**Background**
Warehouses that move pallets between floor, conveyor and low racking want to run night shifts without drivers. A specialist maker of automated trucks, selling through material-handling dealers, needs a driverless pallet stacker: a compact forklift that finds, lifts and stacks pallets by itself. Dealers install and service it on site.

**Goals**
- Carry 1,400 kg at a load centre of 500 mm and lift it to 3,000 mm.
- Make the full lift with the rated load in 30 s.
- Travel at 1.1 m/s empty and 0.9 m/s loaded.
- Work three hours between charges, with twenty full lifts an hour and half the time spent driving.
- Let a dealer change a tyre or the lift's actuator without taking down the lifting frame.

**Constraints**
- Pallets are 1,200 × 1,000 mm, entered along their length and open at the bottom. The deck's underside is 112 mm above the floor, and the ways are clear from 50 to 400 mm either side of centre.
- Turn with a pallet in a 2,500 mm aisle, including 200 mm of clearance.
- Width at most 1,150 mm; height with the forks down at most 2,400 mm, for doorways; mass at most 900 kg, for goods lifts.
- Dry indoor concrete floors with 5 mm steps at the joints.
- The site charger presses two contacts, one 52 mm above the other, on the truck's right flank. They are centred 500 mm above the floor, carry 80 A and push with up to 200 N.
- ISO 3691-4 applies. Bystanders must be able to stop the truck from either side, and staff must be able to move it by hand control.
- 400 trucks a year, at a middle price for this class.
- The maker cuts, bends, welds, machines and paints steel, and has the usual suppliers of castings, plastics, machined parts, hydraulics and electronics.

The designer's answer:

**Where the load stands**

The load decides the layout. A counterbalanced truck must hold 1,400 kg about 700 mm ahead of its front axle, or 980 kg·m. A 900 kg truck would need its own mass centre 1.1 m behind that axle just to balance, which is too long for the aisle. So legs go under the load. Legs outside a 1,000 mm pallet, each about 90 mm wide, make the truck at least 1,180 mm wide, over the limit. The pallets are open at the bottom, so I lay the forks over the legs and let both enter together.

Each fork is 170 mm wide, 60 mm deep and 1,150 mm long, centred 240 mm from the middle. Lowered, its top is at 88 mm, 24 mm under the pallet's deck. It is an upside-down channel of 6 mm S235 with two S355 plates of 15 mm inside, 128 mm apart. The leg between them is 114 mm wide at most.

The legs' rollers sit in pairs on rockers that pivot 880 mm behind the steering axis. The rated load centre falls 55 mm ahead of those pivots. An evenly loaded 1,200 mm pallet puts it 50 mm behind them, so I size the legs for that: about 1,700 kg on four rollers with the truck's share, or 425 kg each against a rating of 550. At the leg's root, 8.3 kN × 663 mm / (114 × 45² / 6) gives 143 MPa in S355.

At the fork's heel the inner plates rise to the full 60 mm and turn upward in one piece on a 20 mm radius, so unbroken plate carries the corner. Alone they see 6.87 kN × 500 mm / (2 × 15 × 60² / 6) = 191 MPa, or 231 MPa under an evenly loaded pallet, whose centre lies 605 mm from the heel.

**Three metres from under a doorway**

A single fixed mast for 3,000 mm would not pass a 2,400 mm door. I use two stages: a fixed outer mast, and an inner one that two cylinders push up by 1,460 mm. Leaf chains over sheaves on the inner mast double that at the forks. A switch stops the lift 4 mm early, with the forks at 88 + 2 × 1,456 = 3,000 mm.

One central cylinder is simpler, but at equal area it needs a barrel of about 70 mm. On the mast's line it would reach within 115 mm of the steering axis, where the steering gear already takes 122 mm. Two 40 mm cylinders outside the uprights leave the middle free for chains and cables. With about 130 kg of carriage and 130 kg of inner mast and rods they lift (2 × 1,530 + 130) × 9.81 = 31.3 kN. Over 2,513 mm² that is 125 bar, and the relief valve opens at 160. A pump giving 9 l/min raises the forks at about 0.12 m/s.

Each chain carries 7.5 kN, a ninth of its 66.7 kN breaking load. The carriage's guide rollers stand 375 mm apart, and the rated load puts 13.7 kN × 615 / 375 / 2 = 11.3 kN on each. With the carriage's own weight and uneven sharing I count 12.8 kN, and nearly 15 under an evenly loaded pallet, against 56 kN static. The rolled uprights, 110 × 45 × 14 mm, bend at about 71 MPa (13.7 kN × 675 mm over two sections of 64,900 mm³). The tracks are the tighter limit. I estimate 680 MPa of contact pressure, and 730 with a 1,200 mm pallet, where I allow about 750.

**One wheel drives and steers**

A 230 mm polyurethane wheel stands under the body on a slewing bearing, with its motor upright above it. At ±90° of steering the truck turns about a point midway between its rockers. The motor gives 6.3 N·m × 28 × 0.94 = 165 N·m, or 1,435 N at the tyre. Rolling at 2 % of 2,200 kg takes 430 N, which leaves 0.46 m/s² for starting, before the rotor's inertia is counted.

Turning the standing wheel takes about 0.6 × 6 kN × 25 mm = 90 N·m, and the steering servo gives 200 through a 50:1 reducer and a 96:20 gear pair. Spigoted posts and bored pilots hold that pair's centres.

A single wheel in the middle would let the body rock, so two castors flank it. They are sprung, because rigid ones could lift the drive wheel at a floor joint.

**Stopping without tipping**

Each of the brake's two circuits gives 8 × 28 / 0.115 = 1.95 kN at the tyre. The loaded truck needs both, but at a grip of 0.6 the 3 kN its tyre is sure to keep holds only 1.8 kN; the stopping distance must be worked out from that before the scanners' fields are set. On the empty truck, at about 770 kg, both would mean 5 m/s² before the rotor's inertia is counted, and would tip it onto its bumper. A pressure switch in the lift circuit therefore senses a light load, and a capacitor holds the second circuit off for 0.8 s.

Two corner scanners and a pressure-sensitive bumper guard travel body first. The load hides what lies behind the forks, so forks first I allow 0.3 m/s, with sensors in the fork tips. At 0.6 m/s² the truck then brakes to rest in 75 mm, plus 0.3 mm for each millisecond of response, still to be measured.

**Plate, weld and formed skins**

At 400 trucks a year I cut plate by laser (the 45 mm legs by flame), bend it and weld it. That suits tabs, notches and flat profiles, and no casting needs a pattern. Holes that carry bearings or gears are machined. Chassis, inner mast and carriage are each painted after welding, with the mast tracks left bare for the rollers. The large covers are 3 mm ABS, thermoformed on one-sided tools; injection moulds of that size would not pay back. They need draft and generous corners. The gear pair is hobbed, and the sheaves are turned, hardened and ground.

I buy the gearbox, motors, brake, slewing bearing, cylinders, power pack, castors, mast bearings, battery, controllers and sensors.

The cylinder barrels stand still, so their two hoses never flex. The carriage's cables run over a pulley beside the chains, and a spring keeps them taut. The drive motor's leads are tied to a comb that turns with it, then rise along the steering axis, where they only twist.

**Building it and opening it**

The painted chassis takes rockers and castors first, then the power pack. The drive comes as a unit on its plate and is lowered into the deck. The carriage is built into the inner mast on the bench. The cylinders go into split collars from the side, the inner mast comes down from above, and rods and chains are joined. Electrical panel, battery, bumper, flanks, column and head follow, with the front covers last. For service those covers come off first. A cylinder comes out sideways with the mast in place. A hatch in the skirt reaches the drive wheel's nuts, and the wheel leaves underneath with the truck jacked up.

**Against the brief**

- 1,400 kg at 500 mm: static strength is met in the sections worked above, with 231 MPa against a yield of 355 in the forks' plates and 143 against 335 in the 45 mm legs. Fatigue at the heel's radius and the welds has still to be worked out; the track pressure and a proof load are to be tested.
- 3,000 mm: the height is met. The full load up there is to be tested. With its centre near 3,750 mm and the rollers 240 mm from the middle, 3.7° of tilt puts the load over them. I expect a lower rating at full height, so as drawn I count this target as missed. Before release the stance must widen until 1,400 kg passes a tilt test at 3,000 mm. The pallet's ways leave each fork and its leg at most 75 mm to move outward, so how far the carriage and chassis let them go, and whether that is enough, has to be worked out. Until then the safety controller, which reads the fork height, stops the forks, loaded or empty, at the height at which 1,400 kg has passed.
- Full lift in 30 s: met by calculation, about 25 s.
- Speed: not shown. Body first, 1.3 m/s empty and 1.0 loaded would pass 1.1 and 0.9, but take 3,020 and 2,330 rpm through 28:1, and the motor's torque there has to be checked. Forks first, 0.3 m/s misses both; what full-width sensing allows has to be worked out.
- Three hours' work: to be tested. The 24 V, 180 Ah battery gives about 3.5 kWh at 80 %, and I estimate 0.87 kWh an hour, so four hours.
- Aisle: met. 1,169 mm to the bumper's corner, 820 to the pallet's corner and 200 clearance make 2,189 mm of 2,500.
- Width: met, 1,018 mm of 1,150. The stowed hand control's stop button stands 10 mm outside the bumper.
- Height: met, 2,150 mm of 2,400.
- Mass: met on estimate. The budget is 680 kg; my piece estimates add to about 770 of the 900 allowed, and the tall mast accounts for the excess. The wider stance and added sensing come on top.
- Pallet and charger: the fit is met. The forks lie 155 to 325 mm from the middle, within 50 to 400, and the contact bars are 52 mm apart, centred at 500 mm. How far the flank gives under 200 N must be calculated, and the contacts' heating at 80 A tested.
- 5 mm joints: missed from a standstill, to be tested on the move. The castors rise 6 mm, and the rockers take about 11 mm between rollers. From a standstill, though, two loaded rollers need about 8.3 kN × 0.55 = 4.6 kN to climb such a step, and the drive peaks at 3.5 kN, so the truck must cross joints on the move. After a stop against one, the drive program backs off and takes the step with a run, whose length and speed have to be tested with the full load.
- Stops on both sides and hand control: met. ISO 3691-4 as a whole: missed as drawn, for want of sensing across the load; the rest is to be tested. The two fork-tip beams don't cover the load's width, so stretches driven forks first must be marked as hazard zones. Paint on the floor keeps nobody clear of the load, so safety-rated sensing must cover its full width before release. From beside the load it would see almost nothing behind it, so it must look underneath, with the pallet raised whenever it travels forks first. Where it stands, and how it sees over the legs and their 80 mm rollers, has to be worked out; that view is still to be tested.
- Service: met for tyres and cylinders. The inner mast's guide bearings still need the mast lifted out, which I accept.
- Price: not costed; parts and hours have to be priced for 400 a year, and the maker asked for the figure meant.

The thin margin is the track pressure. Each track is gauged after welding and its bearings are picked to suit.

The model doesn't yet have two changes called for above: it still has the rollers 240 mm from the middle, and only the two fork-tip beams where full-width sensing under the load is needed.

design.py (build123d, millimetres) builds the pieces and their assembly, and ends with product, the parts list, where each made piece names the folder of its shop programs. Part 1 of 6:

FILE: design.py
import functools
import math

from build123d import *


# Driverless pallet stacker, 1,400 kg to 3,000 mm. x points forward; the origin lies on the floor under the steering axis.
# Heights on the inner mast and the carriage are those with the forks lowered.

STROKE, OVERRUN, MAST_UP = 1460, 4, 85  # the cylinders' stroke, what is left of it at the limit switch, and how far they stand out for travelling
FORKS_UP = 2 * MAST_UP
PAYLOAD, LOAD_CENTRE = 1400, 500

# Chassis
FLOOR_GAP, DECK_Z, DECK_T = 30, 250, 12
SKIRT_X, SKIRT_Y, SKIRT_R, SKIRT_T = 168, 410, 125, 8
SKIRT_BOLT_X, SKIRT_BOLT_Z, FILLER_FOOT, FIN_Z, FIN_T = -126, (128, 212), 80, 129, 3
HATCH_Y, HATCH_LOW, HATCH_HIGH, HATCH_T = 174, 84, 246, 3
HATCH_SCREWS = [(-157, 105), (157, 105), (-157, 197), (157, 197), (0, 228)]
SCANNER_ANGLE, SCANNER_OUT, SCANNER_Z, SCANNER_SCREWS, GUARD_T = 50, 150, 203, 44, 6
CORNER_SCREW_Z, CORNER_SCREW_ANGLES = 135, (8, 22)  # two screws beside each scanner plug the holes for its aiming gauge
HOOP_X, HOOP_Y, HOOP_R, HOOP_REAR, HOOP_Z, HOOP_TUBE, HOOP_WALL = 191, 455, 150, -154, 51, 30, 3
LEDGE_T, RAIL_T, EDGE_T = 6, 8, 26
LEG_W, LEG_H, LEG_FRONT, LEG_BAR_END, CHEEK_T, CHEEK_LAP = 90, 45, -100, -765, 12, 150
FOOT_Y, FOOT_LAND, BEAM_W, BEAM_H = 385, 12, 60, 30  # the land round the upright takes its fillet welds
PIVOT_X, PIVOT_Z, TANDEM, ROLLER_D, ROLLER_W, ROCKER_T = -880, 50, 120, 80, 60, 8
PIN_D, PIN_PLAY, SHIM_T = 20, 0.02, 2
CROSS_PIN_D, CROSS_PIN_L, CROSS_PIN_OUT = 5, 40, (LEG_W + CHEEK_T) / 2  # ISO 8752, through the outer cheek and the rocker's pin
CASTOR_X, CASTOR_Y, CASTOR_D, CASTOR_TRAIL, CASTOR_BOLTS = 15, 255, 125, 35, (100, 90)
CASTOR_DROOP, CASTOR_BUMP, CASTOR_PRELOAD, CASTOR_RATE = 4, 6, 300, 60  # N and N/mm: the drive wheel keeps over 3 kN with the rated load
BULKHEAD_T, BULKHEAD_Y, BULKHEAD_TOP = 5, 403, 1310
BAY_RIGHT, BAY_LEFT, BAY_TOP = -218, 185, 640  # the drive goes in through this opening
SHELF_Z, SHELF_T, GUSSET_Y = 1270, 12, 128
FLANK_T, FLANK_SCREW_X, FLANK_SCREW_Z = 3, -22, (270, 655, 1130)

# Mast
MAST_X, INNER_X, OUTER_Y, INNER_Y = -150, -155, 345, 295
CHANNEL_D, CHANNEL_W, CHANNEL_T = 110, 45, 14
TRACK, FOOT_BEVEL = CHANNEL_D - 2 * CHANNEL_T, 12  # the track is rolled within 0.5 and stays unpainted
OUTER_FOOT, OUTER_TOP, INNER_FOOT, INNER_TOP, CROWN_T, WEB_T = FLOOR_GAP + LEG_H, 2005, 90, 2010, 20, 15
TIE_TOP, TIE_H, TIE_T, TIE_Y, LOW_TIE_H, LOW_TIE_T = 1950, 90, 20, 415, 50, 10
STIFFENER_W, STIFFENER_T, STIFFENER_TOP = 80, 12, 1222
MAST_ROLLER_Z, CARRIAGE_ROLLER_Z = (125, 525), (120, 495)  # the rated load puts 12.8 kN on a roller and 680 MPa on its track; 730 MPa on a 1,200 mm pallet
GUIDE_D, GUIDE_W, GUIDE_CORNER, STUB_D, STUB_SEAT, GUIDE_H, SIDE_ROLLER_D = 81.4, 28, 1.5, 40, 5, 35.8, 24  # each track is gauged after welding, and its bearings picked for 0.6 of play and set to 0.2 a side
CYLINDER_Y, BARREL_D, BORE_D, ROD_D, BARREL_L, PORT_Z = 378, 50, 40, 32, 1650, 35
CLAMP_Z, CLAMP_T, CLAMP_W, CLAMP_CAP, CLAMP_EAR = (1196, 1865), 15, 90, 35, 23
CLAMP_BORE, CLAMP_SCREWS = BARREL_D + 0.4, 70  # a collar's halves close on each other, so that they don't pinch the piston
CLAMP_HOLE, CLAMP_SHIM_T, FOOT_HOLE = 10, 1.5, 26  # wide holes and shims line each barrel up under the crown, and its foot floats by 3
CHAIN_PITCH, CHAIN_LINKS, CHAIN_H, CHAIN_W, CHAIN_PIN = 15.875, 145, 15, 22.8, 5.94  # leaf chain ISO 4347 LH1044, an inner link at each end
CHAIN_Y, SHEAVE_X, SHEAVE_Z, CHAIN_R, SHEAVE_W, SHEAVE_LUG_T = 150, -162, 1950, 48, 32, 12  # the tread is 5.1 pitches across
SHEAVE_PIN_D, SHEAVE_SEAT, SHEAVE_BEARING_W, SHEAVE_HUB = 25, 47, 30, 21  # roller bearing NNF 5005, which carries 15 kN
LUG_GAP, SHEAVE_GRIP = 35, 64  # as welded, a pair of lugs measures 34 to 36 inside and 57 to 62 outside; shims on both faces take up the rest
LIMIT_Y, LIMIT_X, LIMIT_Z, LIMIT_T = 200, -204, INNER_FOOT + LOW_TIE_H + STROKE - OVERRUN, 6  # the lower tie passes the switch at 3 mm
WIRE_X, WIRE_Y, WIRE_EYE_Z = -170, 92, 470  # the height encoder's draw wire
LOOP_Y, LOOP_R, LOOP_D, LOOP_TIE_Z = -70, 53, 10, 325  # the carriage's cables run over a pulley beside the chains
TENSION_Z, TENSION_L, HOOK_R, HOOK_WIRE, BRACKET_T = 1755, 70, 5.4, 1.2, 4  # their tension spring
MAST_FRONT, MAST_REAR = MAST_X + CHANNEL_D / 2, MAST_X - CHANNEL_D / 2
INNER_FRONT, INNER_REAR = INNER_X + CHANNEL_D / 2, INNER_X - CHANNEL_D / 2
WALL_X = MAST_FRONT + BULKHEAD_T

# Carriage and forks
HEEL, FORK_L, FORK_W, FORK_H, FORK_T, FORK_Y, FORK_TOP = -325, 1150, 170, 60, 6, 240, 88
NOSE_L, NOSE_T, NOSE_TIP_H, SHANK_T, SHANK_H = 180, 3, 34, 15, 44
HEEL_L, HEEL_R, HEEL_GAP = 150, 20, 4  # at the heel the shanks are as deep as the fork, and turn upward on a radius behind the apron
CARRIAGE_Y, CARRIAGE_SEAM, CARRIAGE_BACK, CARRIAGE_TOP = 400, -275, -228, 570
APRON_T, BACK_T, CAP_T, ROLLER_PLATE_T, ROLLER_PLATE_Y = 4, 8, 4, 20, 245
ANCHOR_LUG_Z, ANCHOR_LUG_T, PALLET_SWITCH_Z, PALLET_SWITCH_SUNK, RIB_D, RIB_T, RIB_Z = 330, 20, 100, 14, 35, 15, (160, 495)
REST_L, REST_W, REST_T, CABLE_NOTCH_X = 40, 80, 6, 45  # the rests stand 1 mm over the legs with the forks lowered
BETWEEN_SHANKS = FORK_W - 2 * (FORK_T + SHANK_T)
POD_X, POD_Y, POD_W, POD_H, POD_D, POD_CAMERA_Z = -305, 168, 268, 273, 60, 200
SHEET = 2

# Drive and steering
WHEEL_D, WHEEL_W, WHEEL_PCD = 230, 75, 80
SPUR_RATIO, BEVEL_RATIO, LAYSHAFT_Y = 4, 7, -62
SEAT_H, DRIVE_PLATE_T, DRIVE_PLATE_X, DRIVE_BOLTS = 30, 20, 135, (210, 310)
SLEW_D, SLEW_BORE, SLEW_H, SLEW_OUTER_PCD, SLEW_INNER_PCD, SLEW_PILOT = 240, 115, 28, 217, 139, 2
MODULE, GEAR_TEETH, PINION_TEETH, BACKLASH, GEAR_HUB, GEAR_W, PINION_W = 2.5, 96, 20, 0.15, 4, 25, 29
MOTOR_D, MOTOR_H, MOTOR_PCD, BRAKE_D, BRAKE_H, BRAKE_PCD = 150, 215, 168, 128, 48.4, 112
POST_H, STEER_PLATE_T, STEER_BOLTS, SERVO_PILOT, HOME_AT = 65, 10, 64, 60, (86, -72)
SPIGOT_D, SPIGOT_L, PILOT_PLAY = 12, 4, 0.06  # spigots and pilots hold the gears' centres within 0.2
DRIVE_PLATE_Z = DECK_Z + SEAT_H
SLEW_Z = DRIVE_PLATE_Z + DRIVE_PLATE_T - SLEW_PILOT
GEAR_Z = SLEW_Z + SLEW_H
MOTOR_Z = GEAR_Z + GEAR_HUB + GEAR_W
STEER_PLATE_Z = DRIVE_PLATE_Z + DRIVE_PLATE_T + POST_H
PINION_Y = -MODULE * (GEAR_TEETH + PINION_TEETH) / 2

# Power pack, battery and electrical panel
PACK_X, PACK_W, PACK_Z, PACK_PLATE_T = 10, 130, 570, 8
BATTERY_X, BATTERY_Y, BATTERY_Z, BATTERY_D, BATTERY_W, BATTERY_H = -2, 246, 320, 172, 232, 610
PANEL_T, STUD_H, PLUS_Z, MINUS_Z, PHASE_Z, BUSBAR_T = 6, 60, 1030, 985, 925, 3
BOARD_W, BOARD_H, BOARD_T, BOARD_Z, STANDOFF_H = 220, 130, 1.6, 1180, 10
LACING_Z, LACING_OUT, LACING_L, RISER_Z, RISER_OUT, RISER_L, RISER_Y = 1088, 110, 670, 720, 25, 520, (-370, 380)
MOTOR_TIE_Z, CONTACTOR_PITCH = 810, 86
PACK_Y = BAY_RIGHT - PACK_PLATE_T - PACK_W / 2
PANEL_X = WALL_X + PANEL_T
UNITS = {  # y, z, width, height, depth
    "Traction controller": (0, 985, 150, 160, 50),
    "Pump controller": (-265, 985, 130, 160, 50),
    "Steering fuse": (-137, 987, 36, 120, 50),
    "Contactor": (118, 1030, 76, 60, 50),
    "Main fuse": (300, 1030, 110, 40, 50),
    "Computer": (-250, 1180, 190, 130, 60),
    "Safety controller": (180, 1180, 80, 130, 70),
    "Ethernet switch": (255, 1180, 45, 130, 60),
    "Converter": (325, 1180, 66, 130, 40),
    "Brake delay": (58, 843, 40, 60, 50),
}

# Covers
BODY_Y, COVER_T, COVER_DRAFT, WASHER_T = 408, 3, 2, 1.6
COVER_X, COVER_Z, COVER_H, COVER_LEAN = 44, 251, 900, 1.7  # the front cover's rear edge
COVER_CROWN, COVER_CORNER, COVER_BOW = 122, 90, 4500
RECESS_Y, RECESS_FOOT_Y, RECESS_LOW, RECESS_KNEE, RECESS_HIGH, RECESS_FLOOR = 212, 135, 195, 260, 815, 111
SEAM_X, SEAM_Z, SEAM_SLOPE = 17, 1153, 12  # the seams fall toward the front
COLLAR_H, COLLAR_CROWN, COLLAR_REAR, COLLAR_NOTCH, COLLAR_SCREW_X = 137, 125, -98, 18, -8
SHOULDER_LOW, SHOULDER_HIGH, SHOULDER_STEP, SHOULDER_CORNER = 36, 60, 7, 115
LID_RIM, LID_H, LID_PLATEAU_Y = 30, 62, 240
STOP_AT, LID_SCREW_AT, LID_PLUG_AT, LID_PLUG_D = (-70, 364), (-112, 345), (-112, 292), 10  # on the top cover's rim and shoulder
PANEL_HOLE, SENSOR_HOLE = 22.3, 18.3  # IEC 60947-5-1 buttons, M18 sensors

# Flanks, as x and z
CHARGE_AT, CHARGE_W, CHARGE_H, CHARGE_T, CHARGE_R, CHARGE_BEVEL, BACKING_T = (-57, 500), 155, 105, 20, 12, 6, 6
BAR_L, BAR_W, BAR_T, BAR_PITCH, BAR_SUNK, BAR_SCREWS = 130, 24, 8, 52, 6, 90
BAR_SEAT, BAR_THREAD, CONTACT_D, CONTACT_L = CHARGE_T - BAR_SUNK, 9, 16, 27
DOCK_AT, SOUNDER_AT, SOUNDER_SCREWS = [(-91, 388), (-22, 388)], (-44, 1066), 72
PENDANT_AT, PENDANT_OUT, PENDANT_TAIL = (-101, 880), 48, 122
PENDANT_SOCKET_AT, COIL_R, COIL_TURNS, COIL_LEAD_IN = (-25, 595), 24, 16.25, 40  # the pendant's 2.2 m of coiled lead
SOCKET_BOX_AT, SOCKET_BOX_W, SOCKET_BOX_H, SOCKET_BOX_D = (-66, 835), 165, 165, 62
SOCKET_W, SOCKET_L, SOCKET_T, SOCKET_BOLTS, SOCKET_POLES = 71, 80, 36, 28.6, 25  # SBX175

# Column, console and head
COLUMN_REAR, COLUMN_FRONT, COLUMN_Y, COLUMN_T, COLUMN_PLATE_T = -62, -4, 95, 3, 10
CONSOLE_Y, CONSOLE_TOP, CONSOLE_D, CONSOLE_TILT, CONSOLE_R = 135, 1660, 54, 5, 23
SCREEN_W, SCREEN_H, SCREEN_DOWN, BUTTON_DOWN, BUTTON_PITCH = 212, 176, 135, 272, 50
SERVICE_X, SERVICE_Z, SERVICE_SCREWS = 28, (1500, 1440, 1395), 29
HEAD_Z, HEAD_H, HEAD_REAR, HEAD_FRONT, HEAD_Y, HEAD_CORNER, HEAD_PLATE_T = 1990, 135, -75, 165, 202, 55, 6
HEAD_BROW_X, HEAD_BROW = 78, 20  # the roof falls from here, by this angle
LAMP_X, LAMP_Z, SONAR_Y, SONAR_Z, AERIAL_AT = 15, 92, -70, 58, (8, 140)
SPOT_X, SPOT_DROP, SPOT_D, SPOT_TILT = 135, 52, 70, 20
OVERHEAD_AT, SIDE_SCANNER_AT, ARM_T = (125, 236), (-15, 380, 1975), 4

CLEAR = {3: 3.4, 4: 4.5, 5: 5.5, 6: 6.6, 8: 9, 10: 11, 12: 13.5, 14: 15.5, 16: 17.5}  # ISO 273
CIRCLIPS = {20: (19, 1.2, 4, 2.6, 3.6), 25: (23.9, 1.2, 4.4, 3, 4.2), 47: (44.5, 1.75, 6.8, 4.9, 7)}  # DIN 471: groove, thickness, lug, back, gap
TIGHT = 0.02  # a bearing's seat, N7
CLINCH, RIVET_HOLE, RIVET_HEAD = {3: 4.2, 4: 5.4, 5: 6.4, 6: 8.7}, 9, 0.6  # holes for self-clinching nuts and for M6 rivet nuts
GROMMETS, CABLE_HOLE, LUG_T = {20: 15, 30: 24}, 30, 1.5  # grommets' holes and bores; a cable lug's thickness
CUT = Mode.SUBTRACT
SIDES = (-1, 1)  # right, left
FORE, AFT, LEFT, RIGHT, UP, DOWN = (1, 0, 0), (-1, 0, 0), (0, 1, 0), (0, -1, 0), (0, 0, 1), (0, 0, -1)
OVER = Rot(180, 0, 0)


def sin(angle):
    return math.sin(math.radians(angle))


def cos(angle):
    return math.cos(math.radians(angle))


def tan(angle):
    return math.tan(math.radians(angle))


def grid(xs, ys):
    return [(x, y) for x in xs for y in ys]


def square(across, along, at=(0, 0)):
    return grid((at[0] - across / 2, at[0] + across / 2), (at[1] - along / 2, at[1] + along / 2))


def bolt_circle(diameter, count, start=0):
    return [(diameter / 2 * cos(start + 360 * k / count), diameter / 2 * sin(start + 360 * k / count)) for k in range(count)]


def about_x(half):
    """Corners, followed by their mirror images in the x axis."""
    return [*half, *[(c[0], -c[1], *c[2:]) for c in reversed(half)]]


def about_y(half):
    return [*half, *[(-c[0], *c[1:]) for c in reversed(half)]]


def outline(corners):
    """A sketch through corners (x, y) or (x, y, radius)."""
    with BuildSketch() as shape:
        Polygon(*[c[:2] for c in corners], align=None)
        for corner in corners:
            if len(corner) > 2:
                fillet(shape.vertices().sort_by_distance((*corner[:2], 0))[0], corner[2])
    return shape.sketch


def folded(line, thickness, radius):
    """The section of a bent sheet. The metal lies left of the line; a corner may name its own inside radius."""
    ways = [(Vector(*b[:2]) - Vector(*a[:2])).normalized() for a, b in zip(line, line[1:])]
    near, far = [], []
    for corner, before, after in zip(line, [ways[0], *ways], [*ways, ways[-1]]):
        step = Vector(-before.Y - after.Y, before.X + after.X) * (thickness / (1 + before.dot(after)))
        inside, turn = corner[2] if len(corner) > 2 else radius, before.cross(after).Z
        radii = ((), ()) if abs(turn) < 1e-9 else ((inside + thickness,), (inside,))[:: 1 if turn > 0 else -1]
        near.append((*corner[:2], *radii[0]))
        far.append((corner[0] + step.X, corner[1] + step.Y, *radii[1]))
    return outline(near + far[::-1])


def rectangle(x0, x1, y0, y1, radius=0, mode=Mode.ADD):
    with Locations(((x0 + x1) / 2, (y0 + y1) / 2)):
        if radius:
            RectangleRounded(abs(x1 - x0), abs(y1 - y0), radius, mode=mode)
        else:
            Rectangle(abs(x1 - x0), abs(y1 - y0), mode=mode)


def holes(diameter, points=((0, 0),)):
    with Locations(*map(tuple, points)):
        Circle(diameter / 2, mode=CUT)


def block(x0, x1, y0, y1, z0, z1, radius=0, mode=Mode.ADD):
    with BuildSketch(Plane.XY.offset(z0)) as base:
        rectangle(x0, x1, y0, y1, radius)
    extrude(base.sketch, amount=z1 - z0, mode=mode)


def boss(diameter, start, end, points=((0, 0),), plane=Plane.XY, mode=Mode.ADD):
    with BuildSketch(plane.offset(start)) as base:
        with Locations(*points):
            Circle(diameter / 2)
    extrude(base.sketch, amount=end - start, mode=mode)


def bore(diameter, start, end, points=((0, 0),), plane=Plane.XY):
    boss(diameter, start, end, points, plane, CUT)


def hexagon(flats, start, end, mode=Mode.ADD):
    with BuildSketch(Plane.XY.offset(start)) as base:
        RegularPolygon(flats / 2, 6, major_radius=False)
    extrude(base.sketch, amount=end - start, mode=mode)


def turned(profile, mode=Mode.ADD):
    """Revolves corners (diameter, z) about the z axis."""
    revolve(Plane.XZ * outline([(c[0] / 2, *c[1:]) for c in profile]), Axis.Z, mode=mode)


def facing(origin, normal, x_dir):
    return Plane(origin=origin, x_dir=x_dir, z_dir=normal)


def blind_thread(size, depth, points, plane):
    """Tapped holes below the plane, with their core holes."""
    pitch = {4: 0.7, 6: 1, 8: 1.25, 10: 1.5}[size]
    bore(size, -depth, 0, points, plane)
    bore(size - pitch, -depth - 2 * pitch, 0, points, plane)


def aim(point, way, x_dir=None):
    """A place whose z axis points along way."""
    return Plane(origin=point, x_dir=x_dir or ((0, 1, 0) if abs(way[0]) > 0.9 else (1, 0, 0)), z_dir=way).location


def upright(y, thickness, x=0, z=0):
    """The place of a plate drawn in x and z, with its middle at y."""
    return aim((x, y + thickness / 2, z), RIGHT)


def across(x, y=0, z=0):
    """The place of a piece drawn in y and z, from x forward."""
    return aim((x, y, z), FORE)


def level(side, thickness, x=0, y=0, z=0):
    """The place of a plate drawn for the left side; on the right it is turned over."""
    return Pos(x, y, z) if side > 0 else aim((x, -y, z + thickness), DOWN)


def flank(side, at, out=0):
    """A place on a side panel, with z pointing outward and y up."""
    return aim((at[0], side * (BODY_Y + out), at[1]), (0, side, 0), (-side, 0, 0))


def spot(place, x=0, y=0, z=0):
    return [round(v, 2) for v in (place * Pos(x, y, z)).position]


def heading(place, x=0, y=0, z=1):
    return [round(v, 5) for v in (place * Pos(x, y, z)).position - place.position]


def pattern(place, points, z=0, turn=Pos()):
    return [place * Pos(x, y, z) * turn for x, y in points]

# ---------------------------------------------------------------- Formed covers

COVER_PLANE = facing((COVER_X, 0, COVER_Z), (cos(COVER_LEAN), 0, sin(COVER_LEAN)), (0, 1, 0))
COLLAR_PLANE = facing((SEAM_X, 0, SEAM_Z), (cos(SEAM_SLOPE), 0, -sin(SEAM_SLOPE)), (0, 1, 0))
LID_PLANE = facing(COLLAR_PLANE.from_local_coords((0, COLLAR_H + 1, 0)), COLLAR_PLANE.y_dir, COLLAR_PLANE.z_dir)


def hood_section(crown, corner, rear, inset=0, half=BODY_Y, rear_corner=0):
    """The body in plan, with y forward: drafted flanks, round corners and a bowed front."""
    with BuildSketch() as section:
        Polygon(*about_y([(half - inset - y * tan(COVER_DRAFT), y) for y in (rear, crown + 10)]), align=None)
        with Locations((0, crown - COVER_BOW)):
            Circle(COVER_BOW - inset, mode=Mode.INTERSECT)
        fillet(section.vertices().sort_by(Axis.Y)[-2:], corner - inset)
        if rear_corner:
            fillet(section.vertices().sort_by(Axis.Y)[:2], rear_corner - inset)
    return section.sketch


def recess_section(grow):
    half = [(RECESS_FOOT_Y + 0.35 * grow, RECESS_LOW - grow, 30 + grow), (RECESS_Y + grow, RECESS_KNEE - 0.48 * grow, 30 + grow), (RECESS_Y + grow, RECESS_HIGH + grow, 20 + grow)]
    return outline(about_y(half))


def front_cover_body(inset=0, past=0):
    """The solid under the front cover's skin, or under its inner face."""
    with BuildPart() as body:
        extrude(Plane.XZ.offset(past) * hood_section(COVER_CROWN, COVER_CORNER, -past, inset), amount=-COVER_H - 2 * past)
        loft([(Plane.XY.offset(RECESS_FLOOR - inset + rise) * recess_section(2 * rise + inset / 4)).face() for rise in (0, 12)], ruled=True, mode=CUT)
        fillet(body.faces().filter_by(Plane.XY).sort_by(Axis.Z)[-1].edges(), 5 + inset)
        fillet(body.faces().filter_by(GeomType.CYLINDER).sort_by(SortBy.AREA)[-1].inner_wires()[0].edges(), 16 - inset)
    return body.part


def make_front_cover():
    with BuildPart() as cover:
        add(front_cover_body())
        add(front_cover_body(COVER_T, 5), mode=CUT)
        slope = SEAM_SLOPE + COVER_LEAN
        split(bisect_by=facing((0, COVER_H, 0), (0, -cos(slope), -sin(slope)), (1, 0, 0)))
    return cover.part


def collar_body(inset=0, past=0):
    rows = [(-past, 0, COVER_CORNER), (SHOULDER_LOW - 4 - inset / 6, 0, COVER_CORNER), (SHOULDER_LOW + 4 - inset / 2.5, 1, COVER_CORNER + 3), (SHOULDER_HIGH - inset / 2.5, SHOULDER_STEP, SHOULDER_CORNER), (COLLAR_H + past, SHOULDER_STEP, SHOULDER_CORNER)]
    with BuildPart() as body:
        loft([(Plane.XZ.offset(-up) * hood_section(COLLAR_CROWN - step - up * tan(SEAM_SLOPE), corner, collar_depth(COLLAR_REAR, COLLAR_H) - past, inset)).face() for up, step, corner in rows], ruled=True)
    return body.part


def collar_depth(x, up):
    """Where the upright line at x crosses the upper cover, so far above its lower seam."""
    return (x - SEAM_X - up * sin(SEAM_SLOPE)) / cos(SEAM_SLOPE)


COLLAR_TRIM = [(up, collar_depth(x, up)) for x, up in ((COLLAR_REAR, COLLAR_H + 10), (COLLAR_REAR, COLLAR_NOTCH), (SEAM_X, COLLAR_NOTCH), (SEAM_X, -10))]


def collar_seat(side):
    """The upper cover's flank, where its screw goes into the shelf."""
    at = COLLAR_PLANE.to_local_coords(Vector(COLLAR_SCREW_X, 0, SHELF_Z + SHELF_T / 2))
    return facing((side * (BODY_Y - at.Z * tan(COVER_DRAFT)), at.Y, at.Z), (side * cos(COVER_DRAFT), 0, sin(COVER_DRAFT)), (0, 1, 0))


def make_upper_cover():
    with BuildPart() as cover:
        add(collar_body())
        add(collar_body(COVER_T, 5), mode=CUT)
        top, heel, step, foot = COLLAR_TRIM
        extrude(Plane.YZ * outline([top, heel, (*step, 6), foot, (foot[0], top[1])]), amount=BODY_Y + 20, both=True, mode=CUT)
        for side in SIDES:
            bore(CLEAR[6], -5, 1, plane=collar_seat(side))
    return cover.part


def lid_body(inset=0, past=0):
    crown, rear = COLLAR_CROWN - SHOULDER_STEP - COLLAR_H * tan(SEAM_SLOPE), collar_depth(MAST_FRONT + 1, COLLAR_H)

    def section(z, front, flank, back, corner):
        return (facing((0, 0, z), (0, 0, 1), (0, -1, 0)) * hood_section(crown - front, corner, rear + back + inset, inset, BODY_Y - flank, 14 if corner > 100 else 35)).face()

    with BuildPart() as body:
        loft([section(z, z / 8, z / 8, z / 16, SHOULDER_CORNER - z / 8) for z in (-past, LID_RIM - inset)], ruled=True)
        fillet(body.edges().group_by(Axis.Z)[-1], 7 - inset)
        plateau = BODY_Y - LID_PLATEAU_Y
        rows = [(LID_RIM, 12, 82, 9.5 - 0.15 * inset, 70), (LID_H - 8, 33, plateau - 26, 12 - 0.16 * inset, 57), (LID_H - 4, 38, plateau - 16, 13.8 - 0.34 * inset, 54),
                (LID_H - 1, 43, plateau - 5, 17.2 - 0.58 * inset, 51), (LID_H, 49, plateau + 4, 22 - 0.9 * inset, 48)]
        loft([section(z - inset, front - inset / 2, flank - inset * 0.8, back, corner) for z, front, flank, back, corner in rows], ruled=True)
    return body.part


LID_SLOT_END = (COLUMN_FRONT + 1.5 - LID_PLANE.origin.X - (LID_H - COVER_T) * sin(SEAM_SLOPE)) / cos(SEAM_SLOPE)
LID_SLOT = about_x([(-165, -COLUMN_Y - 2), (LID_SLOT_END, -COLUMN_Y - 2, 7)])


def lid_height(x):
    return LID_PLANE.origin.Z + LID_H / cos(SEAM_SLOPE) - (x - LID_PLANE.origin.X) * tan(SEAM_SLOPE)


@functools.cache
def lid_plug_seats():
    shoulder = lid_body()
    hits = [shoulder.find_intersection_points(Axis((*at, 2 * LID_H), DOWN))[0] for at in about_x([LID_PLUG_AT])]
    return [Plane(origin=point, z_dir=normal) for point, normal in hits]


def make_top_cover():
    seats = lid_plug_seats()
    with BuildPart() as cover:
        add(lid_body())
        add(lid_body(COVER_T, 5), mode=CUT)
        extrude(outline(LID_SLOT), amount=LID_H + 1, mode=CUT)
        bore(PANEL_HOLE, LID_RIM - 5, LID_RIM + 1, about_x([STOP_AT]))
        bore(CLEAR[6], LID_RIM - 5, LID_RIM + 1, about_x([LID_SCREW_AT]))
        for seat in seats:
            bore(LID_PLUG_D, -6, 1, plane=seat)
    return cover.part


def head_section(inset):
    return outline(about_x([(HEAD_REAR + inset, inset - HEAD_Y, 20 - inset), (HEAD_FRONT - inset, inset - HEAD_Y, HEAD_CORNER - inset)]))


BROW_PLANE = facing((HEAD_BROW_X, 0, HEAD_H), (sin(HEAD_BROW), 0, cos(HEAD_BROW)), (cos(HEAD_BROW), 0, -sin(HEAD_BROW)))


def head_body(inset=0, past=0):
    with BuildPart() as body:
        loft([(Plane.XY.offset(z) * head_section(inset + z * tan(COVER_DRAFT))).face() for z in (1 - past, HEAD_H - inset)], ruled=True)
        split(bisect_by=BROW_PLANE.offset(-inset), keep=Keep.BOTTOM)
        fillet([e for e in body.edges() if e.bounding_box().min.Z > HEAD_H / 2 and not (abs(e.center().Y) < 1 and abs(e.center().X - HEAD_BROW_X) < 5)], 12 - inset)
    return body.part


PILLARS = grid((-45, 50), (-165, 165))
DEPTH_CAMERA_X, DEPTH_CAMERA_SCREWS, DOME_HOLE = 42, 90, 52
VENTS = grid([DEPTH_CAMERA_X], range(80, 135, 9))
SONAR_SEAT = facing((HEAD_FRONT - SONAR_Z * tan(COVER_DRAFT), SONAR_Y, SONAR_Z), (cos(COVER_DRAFT), 0, sin(COVER_DRAFT)), (0, 1, 0))
LAMP_SEATS = [facing((LAMP_X, side * (HEAD_Y - LAMP_Z * tan(COVER_DRAFT)), LAMP_Z), (0, side * cos(COVER_DRAFT), sin(COVER_DRAFT)), (1, 0, 0)) for side in SIDES]


def make_head_shell():
    with BuildPart() as shell:
        add(head_body())
        add(head_body(COVER_T, 5), mode=CUT)
        bore(DOME_HOLE, HEAD_H - 5, HEAD_H)
        bore(CLEAR[6], HEAD_H - 5, HEAD_H, PILLARS)
        with BuildSketch(BROW_PLANE):
            with Locations((DEPTH_CAMERA_X, 0)):
                Circle(11)
            with Locations(*about_x([(DEPTH_CAMERA_X, DEPTH_CAMERA_SCREWS / 2)])):
                Circle(CLEAR[4] / 2)
            with Locations(*VENTS):
                SlotOverall(44, 4)
        extrude(amount=-5, mode=CUT)
        bore(SENSOR_HOLE, -5, 1, plane=SONAR_SEAT)
        for seat in LAMP_SEATS:
            bore(PANEL_HOLE, -5, 1, plane=seat)
    return shell.part


def cover_strip(side):
    """Bonded into the front cover; its slotted fingers slide under the side panel's screws."""
    inner = BODY_Y - COVER_T
    line = [(side * inner, -85), (side * inner, 0), (side * (inner - 18 * tan(COVER_DRAFT)), 18)][::side]
    screws = [COVER_PLANE.to_local_coords(Vector(FLANK_SCREW_X, 0, z)) for z in FLANK_SCREW_Z]
    with BuildPart() as strip:
        extrude(Plane.XZ * folded(line, SHEET, SHEET), amount=-COVER_H)
        with BuildSketch(Plane.YZ):
            rectangle(screws[0].Y - 14, screws[-1].Y + 12, -20, 30)
            for at in screws:
                rectangle(at.Y - 12, at.Y + 12, at.Z - 10, -10, 3)
                rectangle(at.Y - 3.5, at.Y + 3.5, at.Z - 20, at.Z + 4, 3.4, CUT)
        extrude(amount=BODY_Y, both=True, mode=Mode.INTERSECT)
    return strip.part


def make_right_cover_strip():
    return cover_strip(-1)


def make_left_cover_strip():
    return cover_strip(1)


# ---------------------------------------------------------------- Chassis

CORNER = (SKIRT_X - SKIRT_R, SKIRT_Y - SKIRT_R)
SCANNERS = [Pos(CORNER[0], side * CORNER[1], SCANNER_Z) * Rot(0, 0, side * SCANNER_ANGLE) * Pos(SCANNER_OUT, 0) for side in SIDES]
CORNER_SCREWS = [Pos(CORNER[0], side * CORNER[1], CORNER_SCREW_Z) * Rot(0, 0, side * angle) * across(SKIRT_R) for side in SIDES for angle in CORNER_SCREW_ANGLES]
HOOP_SCREWS = about_x([(-108, HOOP_Y), (34, HOOP_Y), (HOOP_X, 208)])
RAIL_SCREWS = [*[aim((-60, side * HOOP_Y, 0), (0, -side, 0)) for side in SIDES], *[aim((HOOP_X, side * 150, 0), AFT) for side in SIDES]]
CASTOR_SCREWS = about_x(square(*CASTOR_BOLTS, (CASTOR_X, CASTOR_Y)))
DECK_WAYS, HOSE_D, HOSE_CLIP_AT, CLIP_EYE = about_x([(-60, 362)]), 13, (126, 240), 17
DRIVE_GUARD_SCREWS = grid((BAY_RIGHT - 10, BAY_LEFT + 10), (410, BAY_TOP - 10))
PANEL_SCREWS = [(-350, 847), (90, 802), (-100, 802), (350, 988), (-140, 1130), (125, 1130)]
STAY_SCREWS, STAY_UP = (BATTERY_Y - 55, BATTERY_Y + 40), 35
RISER_SCREWS = grid(RISER_Y, (RISER_Z - RISER_L / 2 - 17, RISER_Z + RISER_L / 2 + 17))
COLUMN_X = (COLUMN_REAR + COLUMN_FRONT) / 2
COLUMN_BOLTS = square(56, 2 * COLUMN_Y + 30)
WAY_X, WAY_Y, COMB_FINGERS = 18, 62, (-42, -14, 14, 42)


def cable_way(x=0):
    rectangle(x - WAY_X, x + WAY_X, -WAY_Y, WAY_Y, 10, CUT)


def skirt_plan(inset=0, rear=MAST_REAR):
    return outline(about_x([(rear, inset - SKIRT_Y), (SKIRT_X - inset, inset - SKIRT_Y, SKIRT_R - inset)]))


def make_skirt(corners_drilled=True):
    with BuildPart() as skirt:
        section = folded(about_x([(HOOP_REAR, -SKIRT_Y), (SKIRT_X, -SKIRT_Y)]), SKIRT_T, SKIRT_R - SKIRT_T)
        extrude(Plane.XY.offset(FLOOR_GAP) * section, amount=DECK_Z - FLOOR_GAP)
        with BuildSketch(Plane.XY.offset(80)):  # windows behind the scanners
            Polygon(CORNER, *[(CORNER[0] + 200 * cos(SCANNER_ANGLE + a), CORNER[1] + 200 * sin(SCANNER_ANGLE + a)) for a in (-21, 21)], align=None)
            mirror(about=Plane.XZ)
        extrude(amount=SCANNER_Z - 85, mode=CUT)
        with BuildSketch(Plane.YZ.offset(SKIRT_X)):  # way to the wheel nuts
            rectangle(-135, 135, 95, 208, 15)
            with Locations(*HATCH_SCREWS):
                Circle(8 / 2)
        extrude(amount=-SKIRT_T, mode=CUT)
        bore(CLEAR[10], -SKIRT_Y, SKIRT_Y, grid([SKIRT_BOLT_X], SKIRT_BOLT_Z), Plane.XZ)
        for place in CORNER_SCREWS if corners_drilled else ():
            bore(6, -SKIRT_T - 1, 1, plane=Plane(place))
    return skirt.part


def make_skirt_filler():
    with BuildPart() as filler:
        block(MAST_REAR, HOOP_REAR - 1.5, FILLER_FOOT, DECK_Z, 0, SKIRT_T)
    return filler.part


def make_deck():
    with BuildPart() as deck:
        with BuildSketch():
            add(skirt_plan(SKIRT_T))
            rectangle(MAST_REAR, MAST_REAR + 10, -OUTER_Y, OUTER_Y, mode=CUT)
            for side in SIDES:
                rectangle(MAST_REAR, MAST_FRONT, side * (SHEET - BAY_RIGHT), side * OUTER_Y, mode=CUT)
            holes(WHEEL_D + 34)
            holes(FOOT_HOLE, about_x([(MAST_X, CYLINDER_Y)]))
            holes(CABLE_HOLE, DECK_WAYS)
            holes(10, CASTOR_SCREWS)
            holes(6, grid([WIRE_X], (WIRE_Y - 42, WIRE_Y + 42)) + [(HOSE_CLIP_AT[0] + CLIP_EYE, HOSE_CLIP_AT[1])])
        extrude(amount=DECK_T)
    return deck.part


def make_drive_seat():
    with BuildPart() as seat:
        block(-DRIVE_PLATE_X, DRIVE_PLATE_X, -20, 20, 0, SEAT_H)
        bore(12, 0, SEAT_H, about_y([(DRIVE_BOLTS[0] / 2, 0)]))
    return seat.part


def make_seat_rib():  # a gusset of the upright, from the leg's foot to the cylinder's seat
    with BuildPart() as rib:
        block(OUTER_Y, SKIRT_Y - SKIRT_T, OUTER_FOOT, DECK_Z - DECK_T, -10, 10)
        blind_thread(10, 20, grid(SKIRT_BOLT_Z, [0]), Plane.YZ.offset(SKIRT_Y - SKIRT_T))
    return rib.part


def make_leg_bar():  # in one with the foot on which the upright stands, so that no weld crosses the leg's root
    tip, root, lap = LEG_W / 2, LEG_W / 2 + CHEEK_T, LEG_BAR_END + CHEEK_LAP + 15
    rear, front, out = MAST_REAR - FOOT_LAND, MAST_FRONT + FOOT_LAND, FOOT_Y - FORK_Y
    with BuildPart() as bar:
        extrude(outline([(LEG_BAR_END, -tip), (lap, -tip), (rear - 40, -root), (LEG_FRONT, -root, 10), (LEG_FRONT, root - 20, 10), (front, root - 6, 10), (front, out, 10), (rear, out),
                         (rear, root, 18), (rear - 40, root), (lap, tip), (LEG_BAR_END, tip)]), amount=LEG_H)
    return bar.part


def make_leg_cheek():  # its tail leaves a land for a fillet weld above and below
    end, butt, low, high, land = -TANDEM / 2 - 30, LEG_BAR_END - PIVOT_X, FLOOR_GAP - PIVOT_Z, OUTER_FOOT - PIVOT_Z, 8
    with BuildPart() as cheek:
        with BuildSketch():
            add(outline([(end, low, 8), (butt + 10, low), (butt + 45, low + land), (butt + CHEEK_LAP, low + land, 8),
                         (butt + CHEEK_LAP, high - land, 8), (butt + 45, high - land), (butt + 10, high), (end, high, 8)]))
            holes(PIN_D)
        extrude(amount=CHEEK_T)
        bore(CROSS_PIN_D, -high, -low, [(0, CHEEK_T / 2)], Plane.XZ)
    return cheek.part


BEAM_Y = FORK_Y - LEG_W / 2 - CHEEK_T


def make_cross_beam():
    with BuildPart() as beam:
        block(0, BEAM_W, -BEAM_Y, BEAM_Y, -BEAM_H / 2, BEAM_H / 2)
    return beam.part


ROCKER_SWING = 5.2


def make_rocker_stop():
    with BuildPart() as stop:
        block(-11, 11, 15, 25, LEG_W / 2 - 12, LEG_W / 2)
    return stop.part


def make_rocker_plate():
    drop = ROLLER_D / 2 - PIVOT_Z
    with BuildPart() as plate:
        with BuildSketch():
            add(outline(about_y([(TANDEM / 2 + 21, drop - 19, 16), (TANDEM / 2 + 21, drop + 13, 16), (20, 23, 40)])))
            holes(PIN_D + 0.05, [(0, 0), *about_y([(TANDEM / 2, drop)])])
        extrude(amount=ROCKER_T)
    return plate.part


def grooved_pin(size, grip, length):
    """A pin for standing inner rings, with two grooves to DIN 471."""
    groove, far = CIRCLIPS[size][0], grip / 2 + CIRCLIPS[size][1] + 0.1
    half = [(size - PIN_PLAY, grip / 2), (groove, grip / 2), (groove, far), (size - PIN_PLAY, far), (size - PIN_PLAY, length / 2 - 1), (size - 2, length / 2), (0, length / 2)]
    with BuildPart() as pin:
        turned(about_x(half))
    return pin.part


AXLE_GRIP = ROLLER_W + 2 * (SHIM_T + ROCKER_T)


def make_roller_axle():
    return grooved_pin(PIN_D, AXLE_GRIP, LEG_W - 2)


def rocker_pin_blank():
    end = LEG_W / 2 + CHEEK_T
    with BuildPart() as blank:
        turned(about_x([(PIN_D - PIN_PLAY, end - 1), (PIN_D - 2, end), (0, end)]))
    return blank.part


def make_rocker_pin():  # bears in the cheeks' reamed bores; the cross pin only keeps it from turning and walking
    with BuildPart() as pin:
        add(rocker_pin_blank())
        bore(CROSS_PIN_D, -PIN_D, PIN_D, [(0, CROSS_PIN_OUT)], Plane.XZ)
    return pin.part


ROCKER_WASHER_T = (LEG_W - AXLE_GRIP) / 2 - 0.2


def make_rocker_washer():
    with BuildPart() as washer:
        turned([(PIN_D + 0.3, 0), (34, 0), (34, ROCKER_WASHER_T), (PIN_D + 0.3, ROCKER_WASHER_T)])
    return washer.part


def make_bulkhead():
    half = [(352, DECK_Z), (352, 420, 8), (395, 420), (395, 590), (BULKHEAD_Y, 590), (BULKHEAD_Y, BULKHEAD_TOP, 8)]
    with BuildPart() as wall:
        with BuildSketch():
            add(outline(about_y(half)))
            rectangle(BAY_RIGHT, BAY_LEFT, DECK_Z - 30, BAY_TOP, 20, CUT)
            for side in SIDES:
                rectangle(side * CHAIN_Y - 26, side * CHAIN_Y + 26, SHELF_Z, SHELF_Z + SHELF_T + 0.5, mode=CUT)
            holes(5, DRIVE_GUARD_SCREWS + RISER_SCREWS + PANEL_SCREWS + grid(STAY_SCREWS, [BATTERY_Z + BATTERY_H + STAY_UP]))
        extrude(amount=BULKHEAD_T)
    return wall.part


def make_shelf():  # carries the column and the chains' fixed ends
    anchor_x, seat = SHEAVE_X + CHAIN_R, COLLAR_PLANE.location * collar_seat(1).location
    end = [(x, seat.position.Y - COVER_T - 0.05 - (x - COLLAR_SCREW_X) * tan(COVER_DRAFT)) for x in (5, WALL_X)]
    half = [(40, 280, 20), (5, 325), (-62, 325, 8), (-62, 390, 8), (5, 390), *end, (WALL_X, CHAIN_Y + 25), (anchor_x - 22, CHAIN_Y + 25, 12), (anchor_x - 22, CHAIN_Y - 25, 12), (WALL_X, CHAIN_Y - 25)]
    with BuildPart() as shelf:
        with BuildSketch():
            add(outline(about_x(half)))
            cable_way(COLUMN_X)
            holes(8, [(COLUMN_X + x, y) for x, y in COLUMN_BOLTS])
            holes(CLEAR[14], about_x([(anchor_x, CHAIN_Y)]))
        extrude(amount=SHELF_T)
        for side in SIDES:
            bore(6, -25, 0, plane=Plane(Pos(0, 0, -SHELF_Z) * COLLAR_PLANE.location * collar_seat(side).location))
    return shelf.part


def make_gusset():
    with BuildPart() as gusset:
        extrude(outline([(0, -8), (8, 0), (110, 0), (110, -12), (14, -70), (0, -70)]), amount=GUARD_T)
    return gusset.part


def make_side_lug():
    with BuildPart() as lug:
        with BuildSketch():
            add(outline(about_x([(WALL_X - FLANK_SCREW_X, -20), (16, -20, 4)])))
            holes(6)
        extrude(amount=GUARD_T)
    return lug.part


def make_cover_bracket():
    under = Pos(0, 0, -SHELF_Z - SHELF_T) * LID_PLANE.location * Pos(LID_SCREW_AT[0], 0, LID_RIM - COVER_T)
    knee, tip = ((under * Pos(x, 0)).position for x in (-19, 12))
    with BuildPart() as bracket:
        extrude(Plane.XZ * folded([(tip.X, tip.Z), (knee.X, knee.Z), (knee.X, 0)], 3, 3), amount=12, both=True)
        bore(CLINCH[6], -4, 1, plane=Plane(under))
    return bracket.part


def make_pack_plate():
    with BuildPart() as plate:
        with BuildSketch():
            add(outline([(WALL_X - PACK_X, -90), (55, -30, 10), (55, 30, 10), (WALL_X - PACK_X, 50)]))
            holes(CLEAR[10], about_y([(35, 0)]))
        extrude(amount=PACK_PLATE_T)
    return plate.part


TRAY_SCREWS, WELD_NUT_HOLE = grid([BATTERY_D / 2 + 12], (-12, 55)), 10.5  # a plain hole for the collar of DIN 929 M8


def make_battery_tray():
    rise = BATTERY_Z - DECK_Z
    with BuildPart() as tray:
        extrude(Plane.YZ.offset(-BATTERY_D / 2) * folded([(100, -rise), (100, 0), (-62, 0), (-62, -rise)], 4, 4), amount=BATTERY_D + 24)
        bore(WELD_NUT_HOLE, -4, 0, TRAY_SCREWS)
    return tray.part


def make_battery_stay():
    with BuildPart() as stay:
        extrude(Plane.XZ.offset(-STAY_SCREWS[0] + 15) * folded([(0, STAY_UP + 10), (0, 0), (42, 0)], 3, 3), amount=STAY_SCREWS[0] - STAY_SCREWS[1] - 30)
        bore(CLEAR[6], 0, 3, grid([28], STAY_SCREWS))
        bore(CLEAR[5], 0, 3, grid(STAY_SCREWS, [STAY_UP]), Plane.YZ)
    return stay.part


GUARD_STEP, ENCODER_LEAD = (DECK_Z + 1, MOTOR_Z + 17, 41), (18, 66)
GUARD_HOLE = (WIRE_Y + ENCODER_LEAD[0], DECK_Z + ENCODER_LEAD[1])


def make_guard_end():
    foot, knee, step = GUARD_STEP
    with BuildPart() as end:
        extrude(outline([(-step, foot), (0, foot), (0, knee - SHEET), (-step, knee - SHEET, 3)]), amount=SHEET)
    return end.part


def make_drive_guard():  # steps over the steering gear and down to the deck
    foot, knee, step = GUARD_STEP
    with BuildPart() as guard:
        extrude(Plane.YZ * folded([(foot, -step), (knee, -step), (knee, 0), (BAY_TOP + 10, 0)], SHEET, SHEET), amount=BAY_LEFT - BAY_RIGHT, both=True)
        with BuildSketch():
            rectangle(BAY_RIGHT - 20, BAY_LEFT + 20, 390, BAY_TOP + 10, 6)
            rectangle(BAY_RIGHT - SHEET, BAY_LEFT + SHEET, foot, 400)
            holes(20, [GUARD_HOLE])
            holes(CLEAR[5], DRIVE_GUARD_SCREWS)
            with Locations((0, 520)), GridLocations(20, 1, 9, 1):
                SlotOverall(160, 8, rotation=90, mode=CUT)
        extrude(amount=step, both=True, mode=Mode.INTERSECT)
    return guard.part


def make_hatch():
    with BuildPart() as hatch:
        with BuildSketch():
            rectangle(-HATCH_Y, HATCH_Y, HATCH_LOW, HATCH_HIGH, 6)
            holes(CLEAR[8], HATCH_SCREWS)
        extrude(amount=HATCH_T)
    return hatch.part


def make_scanner_guard():  # just covers its scanner, and leaves the safety edge 19 mm to crush
    with BuildPart() as guard:
        with BuildSketch():
            add(outline([(0, SKIRT_Y - 5), (0, SKIRT_Y + 14), (55, SKIRT_Y + 20, 40), (127, SKIRT_Y + 49, 14), (195, SKIRT_Y - 9, 14), (SKIRT_X + 12, 325, 40), (SKIRT_X + 12, 270), (SKIRT_X - 5, 270)]))
            add(skirt_plan(), mode=CUT)
            holes(CLEAR[5], [spot(SCANNERS[1], 0, side * SCANNER_SCREWS / 2)[:2] for side in SIDES])
        extrude(amount=GUARD_T)
    return guard.part


def make_scanner_fin():
    with BuildPart() as fin:
        with BuildSketch():
            add(outline([(0, SKIRT_Y - 15), (75, SKIRT_Y - 15), (75, SKIRT_Y + 30, 4), (55, SKIRT_Y + 20, 40), (0, SKIRT_Y + 14)]))
            add(skirt_plan(), mode=CUT)
        extrude(amount=FIN_T)
    return fin.part


def hoop_line(out):
    """The bumper's outline, so far outside the hoop's centre line."""
    return about_x([(HOOP_REAR, -HOOP_Y - out), (HOOP_X + out, -HOOP_Y - out)])


def hoop_band(inner, outer, low, high, mode=Mode.ADD):
    extrude(Plane.XY.offset(low) * folded(hoop_line(outer), outer - inner, HOOP_R + inner), amount=high - low, mode=mode)


def make_bumper_ledge():
    rear, front = hoop_line(HOOP_TUBE / 2 - 1)[:2]
    with BuildPart() as ledge:
        with BuildSketch():
            add(outline(about_x([rear, (*front, HOOP_R + HOOP_TUBE / 2 - 1)])))
            add(skirt_plan(), mode=CUT)
            holes(CLEAR[6], HOOP_SCREWS)
        extrude(amount=LEDGE_T)
    return ledge.part


def make_bumper_hoop():
    half, room = HOOP_TUBE / 2, HOOP_TUBE / 2 - HOOP_WALL
    with BuildPart() as hoop:
        hoop_band(-half, half, -half, half)
        hoop_band(-room, room, -room, room, CUT)
        bore(RIVET_HOLE, 0, half, HOOP_SCREWS)
        for place in RAIL_SCREWS:
            bore(CLEAR[5], -half, 0, plane=Plane(place))
            bore(11, 0, half, plane=Plane(place))
    return hoop.part


# ---------------------------------------------------------------- Mast

LOW_TIE_SCREWS = grid([INNER_Y - 27], (INNER_FOOT + 13, INNER_FOOT + 37))
CLAMP_HOLES = about_y([(CLAMP_SCREWS / 2, CLAMP_T / 2)])


def channel(low, high):
    """An upright with its back on the x axis and its flanges toward +y."""
    block(-CHANNEL_D / 2, CHANNEL_D / 2, 0, CHANNEL_W, low, high)
    block(-TRACK / 2, TRACK / 2, CHANNEL_T, CHANNEL_W, low, high, mode=CUT)


def make_outer_upright():
    face = CHANNEL_D / 2
    with BuildPart() as post:
        channel(OUTER_FOOT, OUTER_TOP)
        with BuildSketch(Plane.XZ):  # the flanges are bevelled and welded right through to the leg
            for side in SIDES:
                Polygon(*[(side * (face - FOOT_BEVEL), OUTER_FOOT), (side * face, OUTER_FOOT), (side * face, OUTER_FOOT + FOOT_BEVEL)][::side], align=None)
        extrude(amount=-CHANNEL_W, mode=CUT)
        bore(6, -CHANNEL_T, 0, [(x, z + up) for z in CLAMP_Z for x, up in CLAMP_HOLES], Plane.XZ)
    return post.part


def inner_upright(side):
    with BuildPart() as post:
        channel(INNER_FOOT, INNER_TOP)
        bore(STUB_D, -CHANNEL_T, 0, grid([side * (INNER_X - MAST_X)], MAST_ROLLER_Z), Plane.XZ)
        bore(10, 0, side * CHANNEL_D / 2, [(INNER_Y - y, z) for y, z in LOW_TIE_SCREWS], Plane.YZ)
    return post.part


def make_right_inner_upright():
    return inner_upright(-1)


def make_left_inner_upright():
    return inner_upright(1)


def make_mast_stiffener():
    with BuildPart() as bar:
        block(-STIFFENER_T / 2, STIFFENER_T / 2, -STIFFENER_W / 2, STIFFENER_W / 2, OUTER_FOOT, STIFFENER_TOP)
    return bar.part


ARM_SCREWS = grid((-18, 18), [TIE_TOP - TIE_H + 16 - SIDE_SCANNER_AT[2]])


def make_top_tie():
    with BuildPart() as tie:
        block(-TIE_Y, TIE_Y, -TIE_H, 0, 0, TIE_T)
        bore(8, 0, TIE_T, [(SIDE_SCANNER_AT[1] + y, SIDE_SCANNER_AT[2] + z - TIE_TOP) for y, z in ARM_SCREWS])
    return tie.part


CLAMP_BACK = OUTER_Y + CLAMP_SHIM_T - CYLINDER_Y


def make_cylinder_collar():
    with BuildPart() as collar:
        with BuildSketch():
            rectangle(-CLAMP_W / 2, CLAMP_W / 2, CLAMP_BACK, 0)
            holes(CLAMP_BORE)
        extrude(amount=CLAMP_T)
        bore(CLAMP_HOLE, 0, -CLAMP_BACK, CLAMP_HOLES, Plane.XZ)
    return collar.part

def make_collar_cap():  # comes off to let the cylinder out sideways
    with BuildPart() as cap:
        with BuildSketch():
            Circle(CLAMP_CAP)
            rectangle(-CLAMP_CAP, CLAMP_CAP, -CLAMP_CAP, CLAMP_EAR, mode=CUT)
            rectangle(-CLAMP_W / 2, CLAMP_W / 2, 0, CLAMP_EAR)
            holes(CLAMP_BORE)
        extrude(amount=CLAMP_T)
        bore(CLAMP_HOLE, -CLAMP_EAR, 0, CLAMP_HOLES, Plane.XZ)
        bore(8, -CLAMP_CAP, 0, [(0, CLAMP_T / 2)], Plane.XZ)
    return cap.part


def make_collar_shim():
    with BuildPart() as shim:
        with BuildSketch():
            rectangle(-CLAMP_W / 2, CLAMP_W / 2, 0, CLAMP_T)
            with Locations(*about_y([(CLAMP_SCREWS / 2, 0)])):
                SlotCenterToCenter(CLAMP_T, CLEAR[6], rotation=90, mode=CUT)
        extrude(amount=CLAMP_SHIM_T)
    return shim.part


def make_crown_plate():
    with BuildPart() as plate:
        with BuildSketch():
            add(outline(about_x([(INNER_REAR - 4, 320, 8), (MAST_X - 38, 335, 8), (MAST_X - 38, CYLINDER_Y + 30, 34), (INNER_FRONT, CYLINDER_Y + 30, 40)])))
            holes(CLEAR[16], about_x([(MAST_X, CYLINDER_Y)]))
            holes(8, square(25, 60, (-178, 0)))  # spare tapped holes
        extrude(amount=CROWN_T)
    return plate.part


WEB_Y, WEB_H = 360, 75


def make_crown_web():
    with BuildPart() as web:
        extrude(outline(about_y([(INNER_Y, -WEB_H), (INNER_Y, -CROWN_T, 5), (WEB_Y, -CROWN_T), (WEB_Y, 0)])), amount=WEB_T)
    return web.part


def make_lower_tie():  # the carriage comes down on it if the chains are off
    with BuildPart() as tie:
        block(-INNER_Y, INNER_Y, INNER_FOOT, INNER_FOOT + LOW_TIE_H, 0, LOW_TIE_T)
        bore(CLEAR[10], 0, LOW_TIE_T, about_y(LOW_TIE_SCREWS))
    return tie.part


def make_sheave_lug():
    with BuildPart() as lug:
        with BuildSketch():
            add(outline(about_y([(25, -28, 18), (40, INNER_TOP - SHEAVE_Z)])))
            holes(SHEAVE_PIN_D)
        extrude(amount=SHEAVE_LUG_T)
    return lug.part


SHEAVE_ROOT = 0.8  # the chain clears each flange by the radius at its root


def make_sheave(stock=0):  # the hub lies between the bearing's two circlips
    tread, rim, face, groove, seat = 2 * CHAIN_R - CHAIN_H, 2 * CHAIN_R + 8, SHEAVE_W / 2, CHAIN_W / 2 + SHEAVE_ROOT, SHEAVE_SEAT - TIGHT - 2 * stock
    with BuildPart() as sheave:
        turned(about_x([(tread, groove, SHEAVE_ROOT), (rim, groove), (rim, face - 1), (rim - 2, face), (66, face), (62, SHEAVE_HUB / 2 + 1), (60, SHEAVE_HUB / 2),
                        (SHEAVE_SEAT + 1, SHEAVE_HUB / 2), (seat, SHEAVE_HUB / 2 - 0.5 - stock)]))
    return sheave.part


def make_sheave_bearing_outer():  # NNF 5005
    groove, near, face = CIRCLIPS[SHEAVE_SEAT][0], SHEAVE_HUB / 2, SHEAVE_BEARING_W / 2 - 0.5
    far = near + CIRCLIPS[SHEAVE_SEAT][1] + 0.1
    with BuildPart() as ring:
        turned(about_x([(SHEAVE_SEAT, near), (groove, near), (groove, far), (SHEAVE_SEAT, far), (SHEAVE_SEAT, face, 0.6), (34.2, face)]))
    return ring.part


def make_sheave_pin():
    return grooved_pin(SHEAVE_PIN_D, SHEAVE_GRIP, SHEAVE_GRIP + 8)


SIDE_ROLLER_Z, SIDE_ROLLER_W, GUIDE_FACE = GUIDE_H - SIDE_ROLLER_D / 2, 14, STUB_SEAT + GUIDE_W
INSERT_D, INSERT_FOOT, INSERT_RIM = 36, SIDE_ROLLER_Z - 13, GUIDE_FACE - 2.9


def make_roller_stub():  # a combined bearing's weld-in bolt
    with BuildPart() as stub:
        turned([(0, -CHANNEL_T), (STUB_D - 8, -CHANNEL_T), (STUB_D - 0.1, 4 - CHANNEL_T), (STUB_D - 0.1, 0), (54, 0), (54, STUB_SEAT - 0.1), (48, STUB_SEAT - 0.1),
                (48, INSERT_RIM), (INSERT_D, INSERT_RIM), (INSERT_D, INSERT_FOOT), (0, INSERT_FOOT)])
    return stub.part


def make_roller_cover():
    with BuildPart() as cover:
        turned([(0, INSERT_FOOT), (INSERT_D, INSERT_FOOT), (INSERT_D, INSERT_RIM), (54, INSERT_RIM), (54, GUIDE_FACE), (0, GUIDE_FACE)])
        block(-SIDE_ROLLER_W / 2 - 0.1, SIDE_ROLLER_W / 2 + 0.1, -13, 13, INSERT_FOOT, GUIDE_FACE, mode=CUT)
        boss(10, -SIDE_ROLLER_W, SIDE_ROLLER_W, [(0, SIDE_ROLLER_Z)], Plane.YZ)
    return cover.part


def make_guide_roller():  # a combined bearing's outer ring
    with BuildPart() as roller:
        turned([(48.1, STUB_SEAT), (GUIDE_D, STUB_SEAT, GUIDE_CORNER), (GUIDE_D, GUIDE_FACE, GUIDE_CORNER), (54.4, GUIDE_FACE), (54.4, INSERT_RIM - 0.1), (48.1, INSERT_RIM - 0.1)])
    return roller.part


ANCHOR_L, ANCHOR_PIN_Z, ANCHOR_HOLE, ANCHOR_EYE, ANCHOR_COTTER = 86, -20, 6, 81.5, 2.5
ANCHOR_END, ANCHOR_THROAT, ANCHOR_SLOT, ANCHOR_SLOT_PITCH = 7.5, 8.5, 5.2, 10  # ISO 4347 outer clevis for LH1044; the next link's plates begin 8.3 from the pin
ANCHOR_HEAD = ANCHOR_END - ANCHOR_PIN_Z


def anchor_blank():
    with BuildPart() as blank:
        turned([(0, -ANCHOR_HEAD), (22, -ANCHOR_HEAD), (24, 1 - ANCHOR_HEAD), (24, -2), (20, 0), (14, 0), (14, ANCHOR_L - 1.2), (11.6, ANCHOR_L), (0, ANCHOR_L)])
    return blank.part


def make_chain_anchor(slotted=True):  # M14 x 1.5; the two anchors of a chain take up 43 mm, more than two links
    with BuildPart() as anchor:
        add(anchor_blank())
        for y in (-ANCHOR_SLOT_PITCH / 2, ANCHOR_SLOT_PITCH / 2) if slotted else ():
            block(-13, 13, y - ANCHOR_SLOT / 2, y + ANCHOR_SLOT / 2, -ANCHOR_HEAD, ANCHOR_PIN_Z + ANCHOR_THROAT, mode=CUT)
        bore(ANCHOR_HOLE, -13, 13, [(0, ANCHOR_PIN_Z)], Plane.XZ)
        bore(ANCHOR_COTTER, -8, 8, [(0, ANCHOR_EYE)], Plane.XZ)
    return anchor.part


def make_limit_bracket():
    reach, drop = LIMIT_X - MAST_FRONT, LIMIT_Z - (TIE_TOP - TIE_H)
    with BuildPart() as bracket:
        extrude(Plane.XZ * folded([(0, 10), (reach, 10), (reach, drop - 20)], LIMIT_T, LIMIT_T), amount=20, both=True)
        bore(SENSOR_HOLE, reach, reach + LIMIT_T, [(0, drop)], Plane.YZ)
    return bracket.part


def make_loop_bracket():  # the tension spring hooks into its toe
    top = TIE_TOP - TIE_H + 30 - TENSION_Z
    with BuildPart() as bracket:
        with BuildSketch():
            add(outline([(-45, -18, 8), (9, -18, 4), (9, 0, 4), (-20, 0, 6), (-20, top), (-45, top)]))
            holes(6, [(0, -7.3)])
        extrude(amount=BRACKET_T / 2, both=True)
    return bracket.part


def make_cable_pulley():
    tread, rim, groove, hub = 2 * LOOP_R - LOOP_D, 2 * LOOP_R + LOOP_D, LOOP_D / 2 + 1.5, SHEAVE_BEARING_W / 2 - 0.3
    with BuildPart() as pulley:
        turned(about_x([(tread, groove), (rim, groove), (rim, groove + 3), (rim - 2, groove + 4), (52, groove + 4), (40, hub), (SHEAVE_PIN_D + 0.2, hub)]))
    return pulley.part
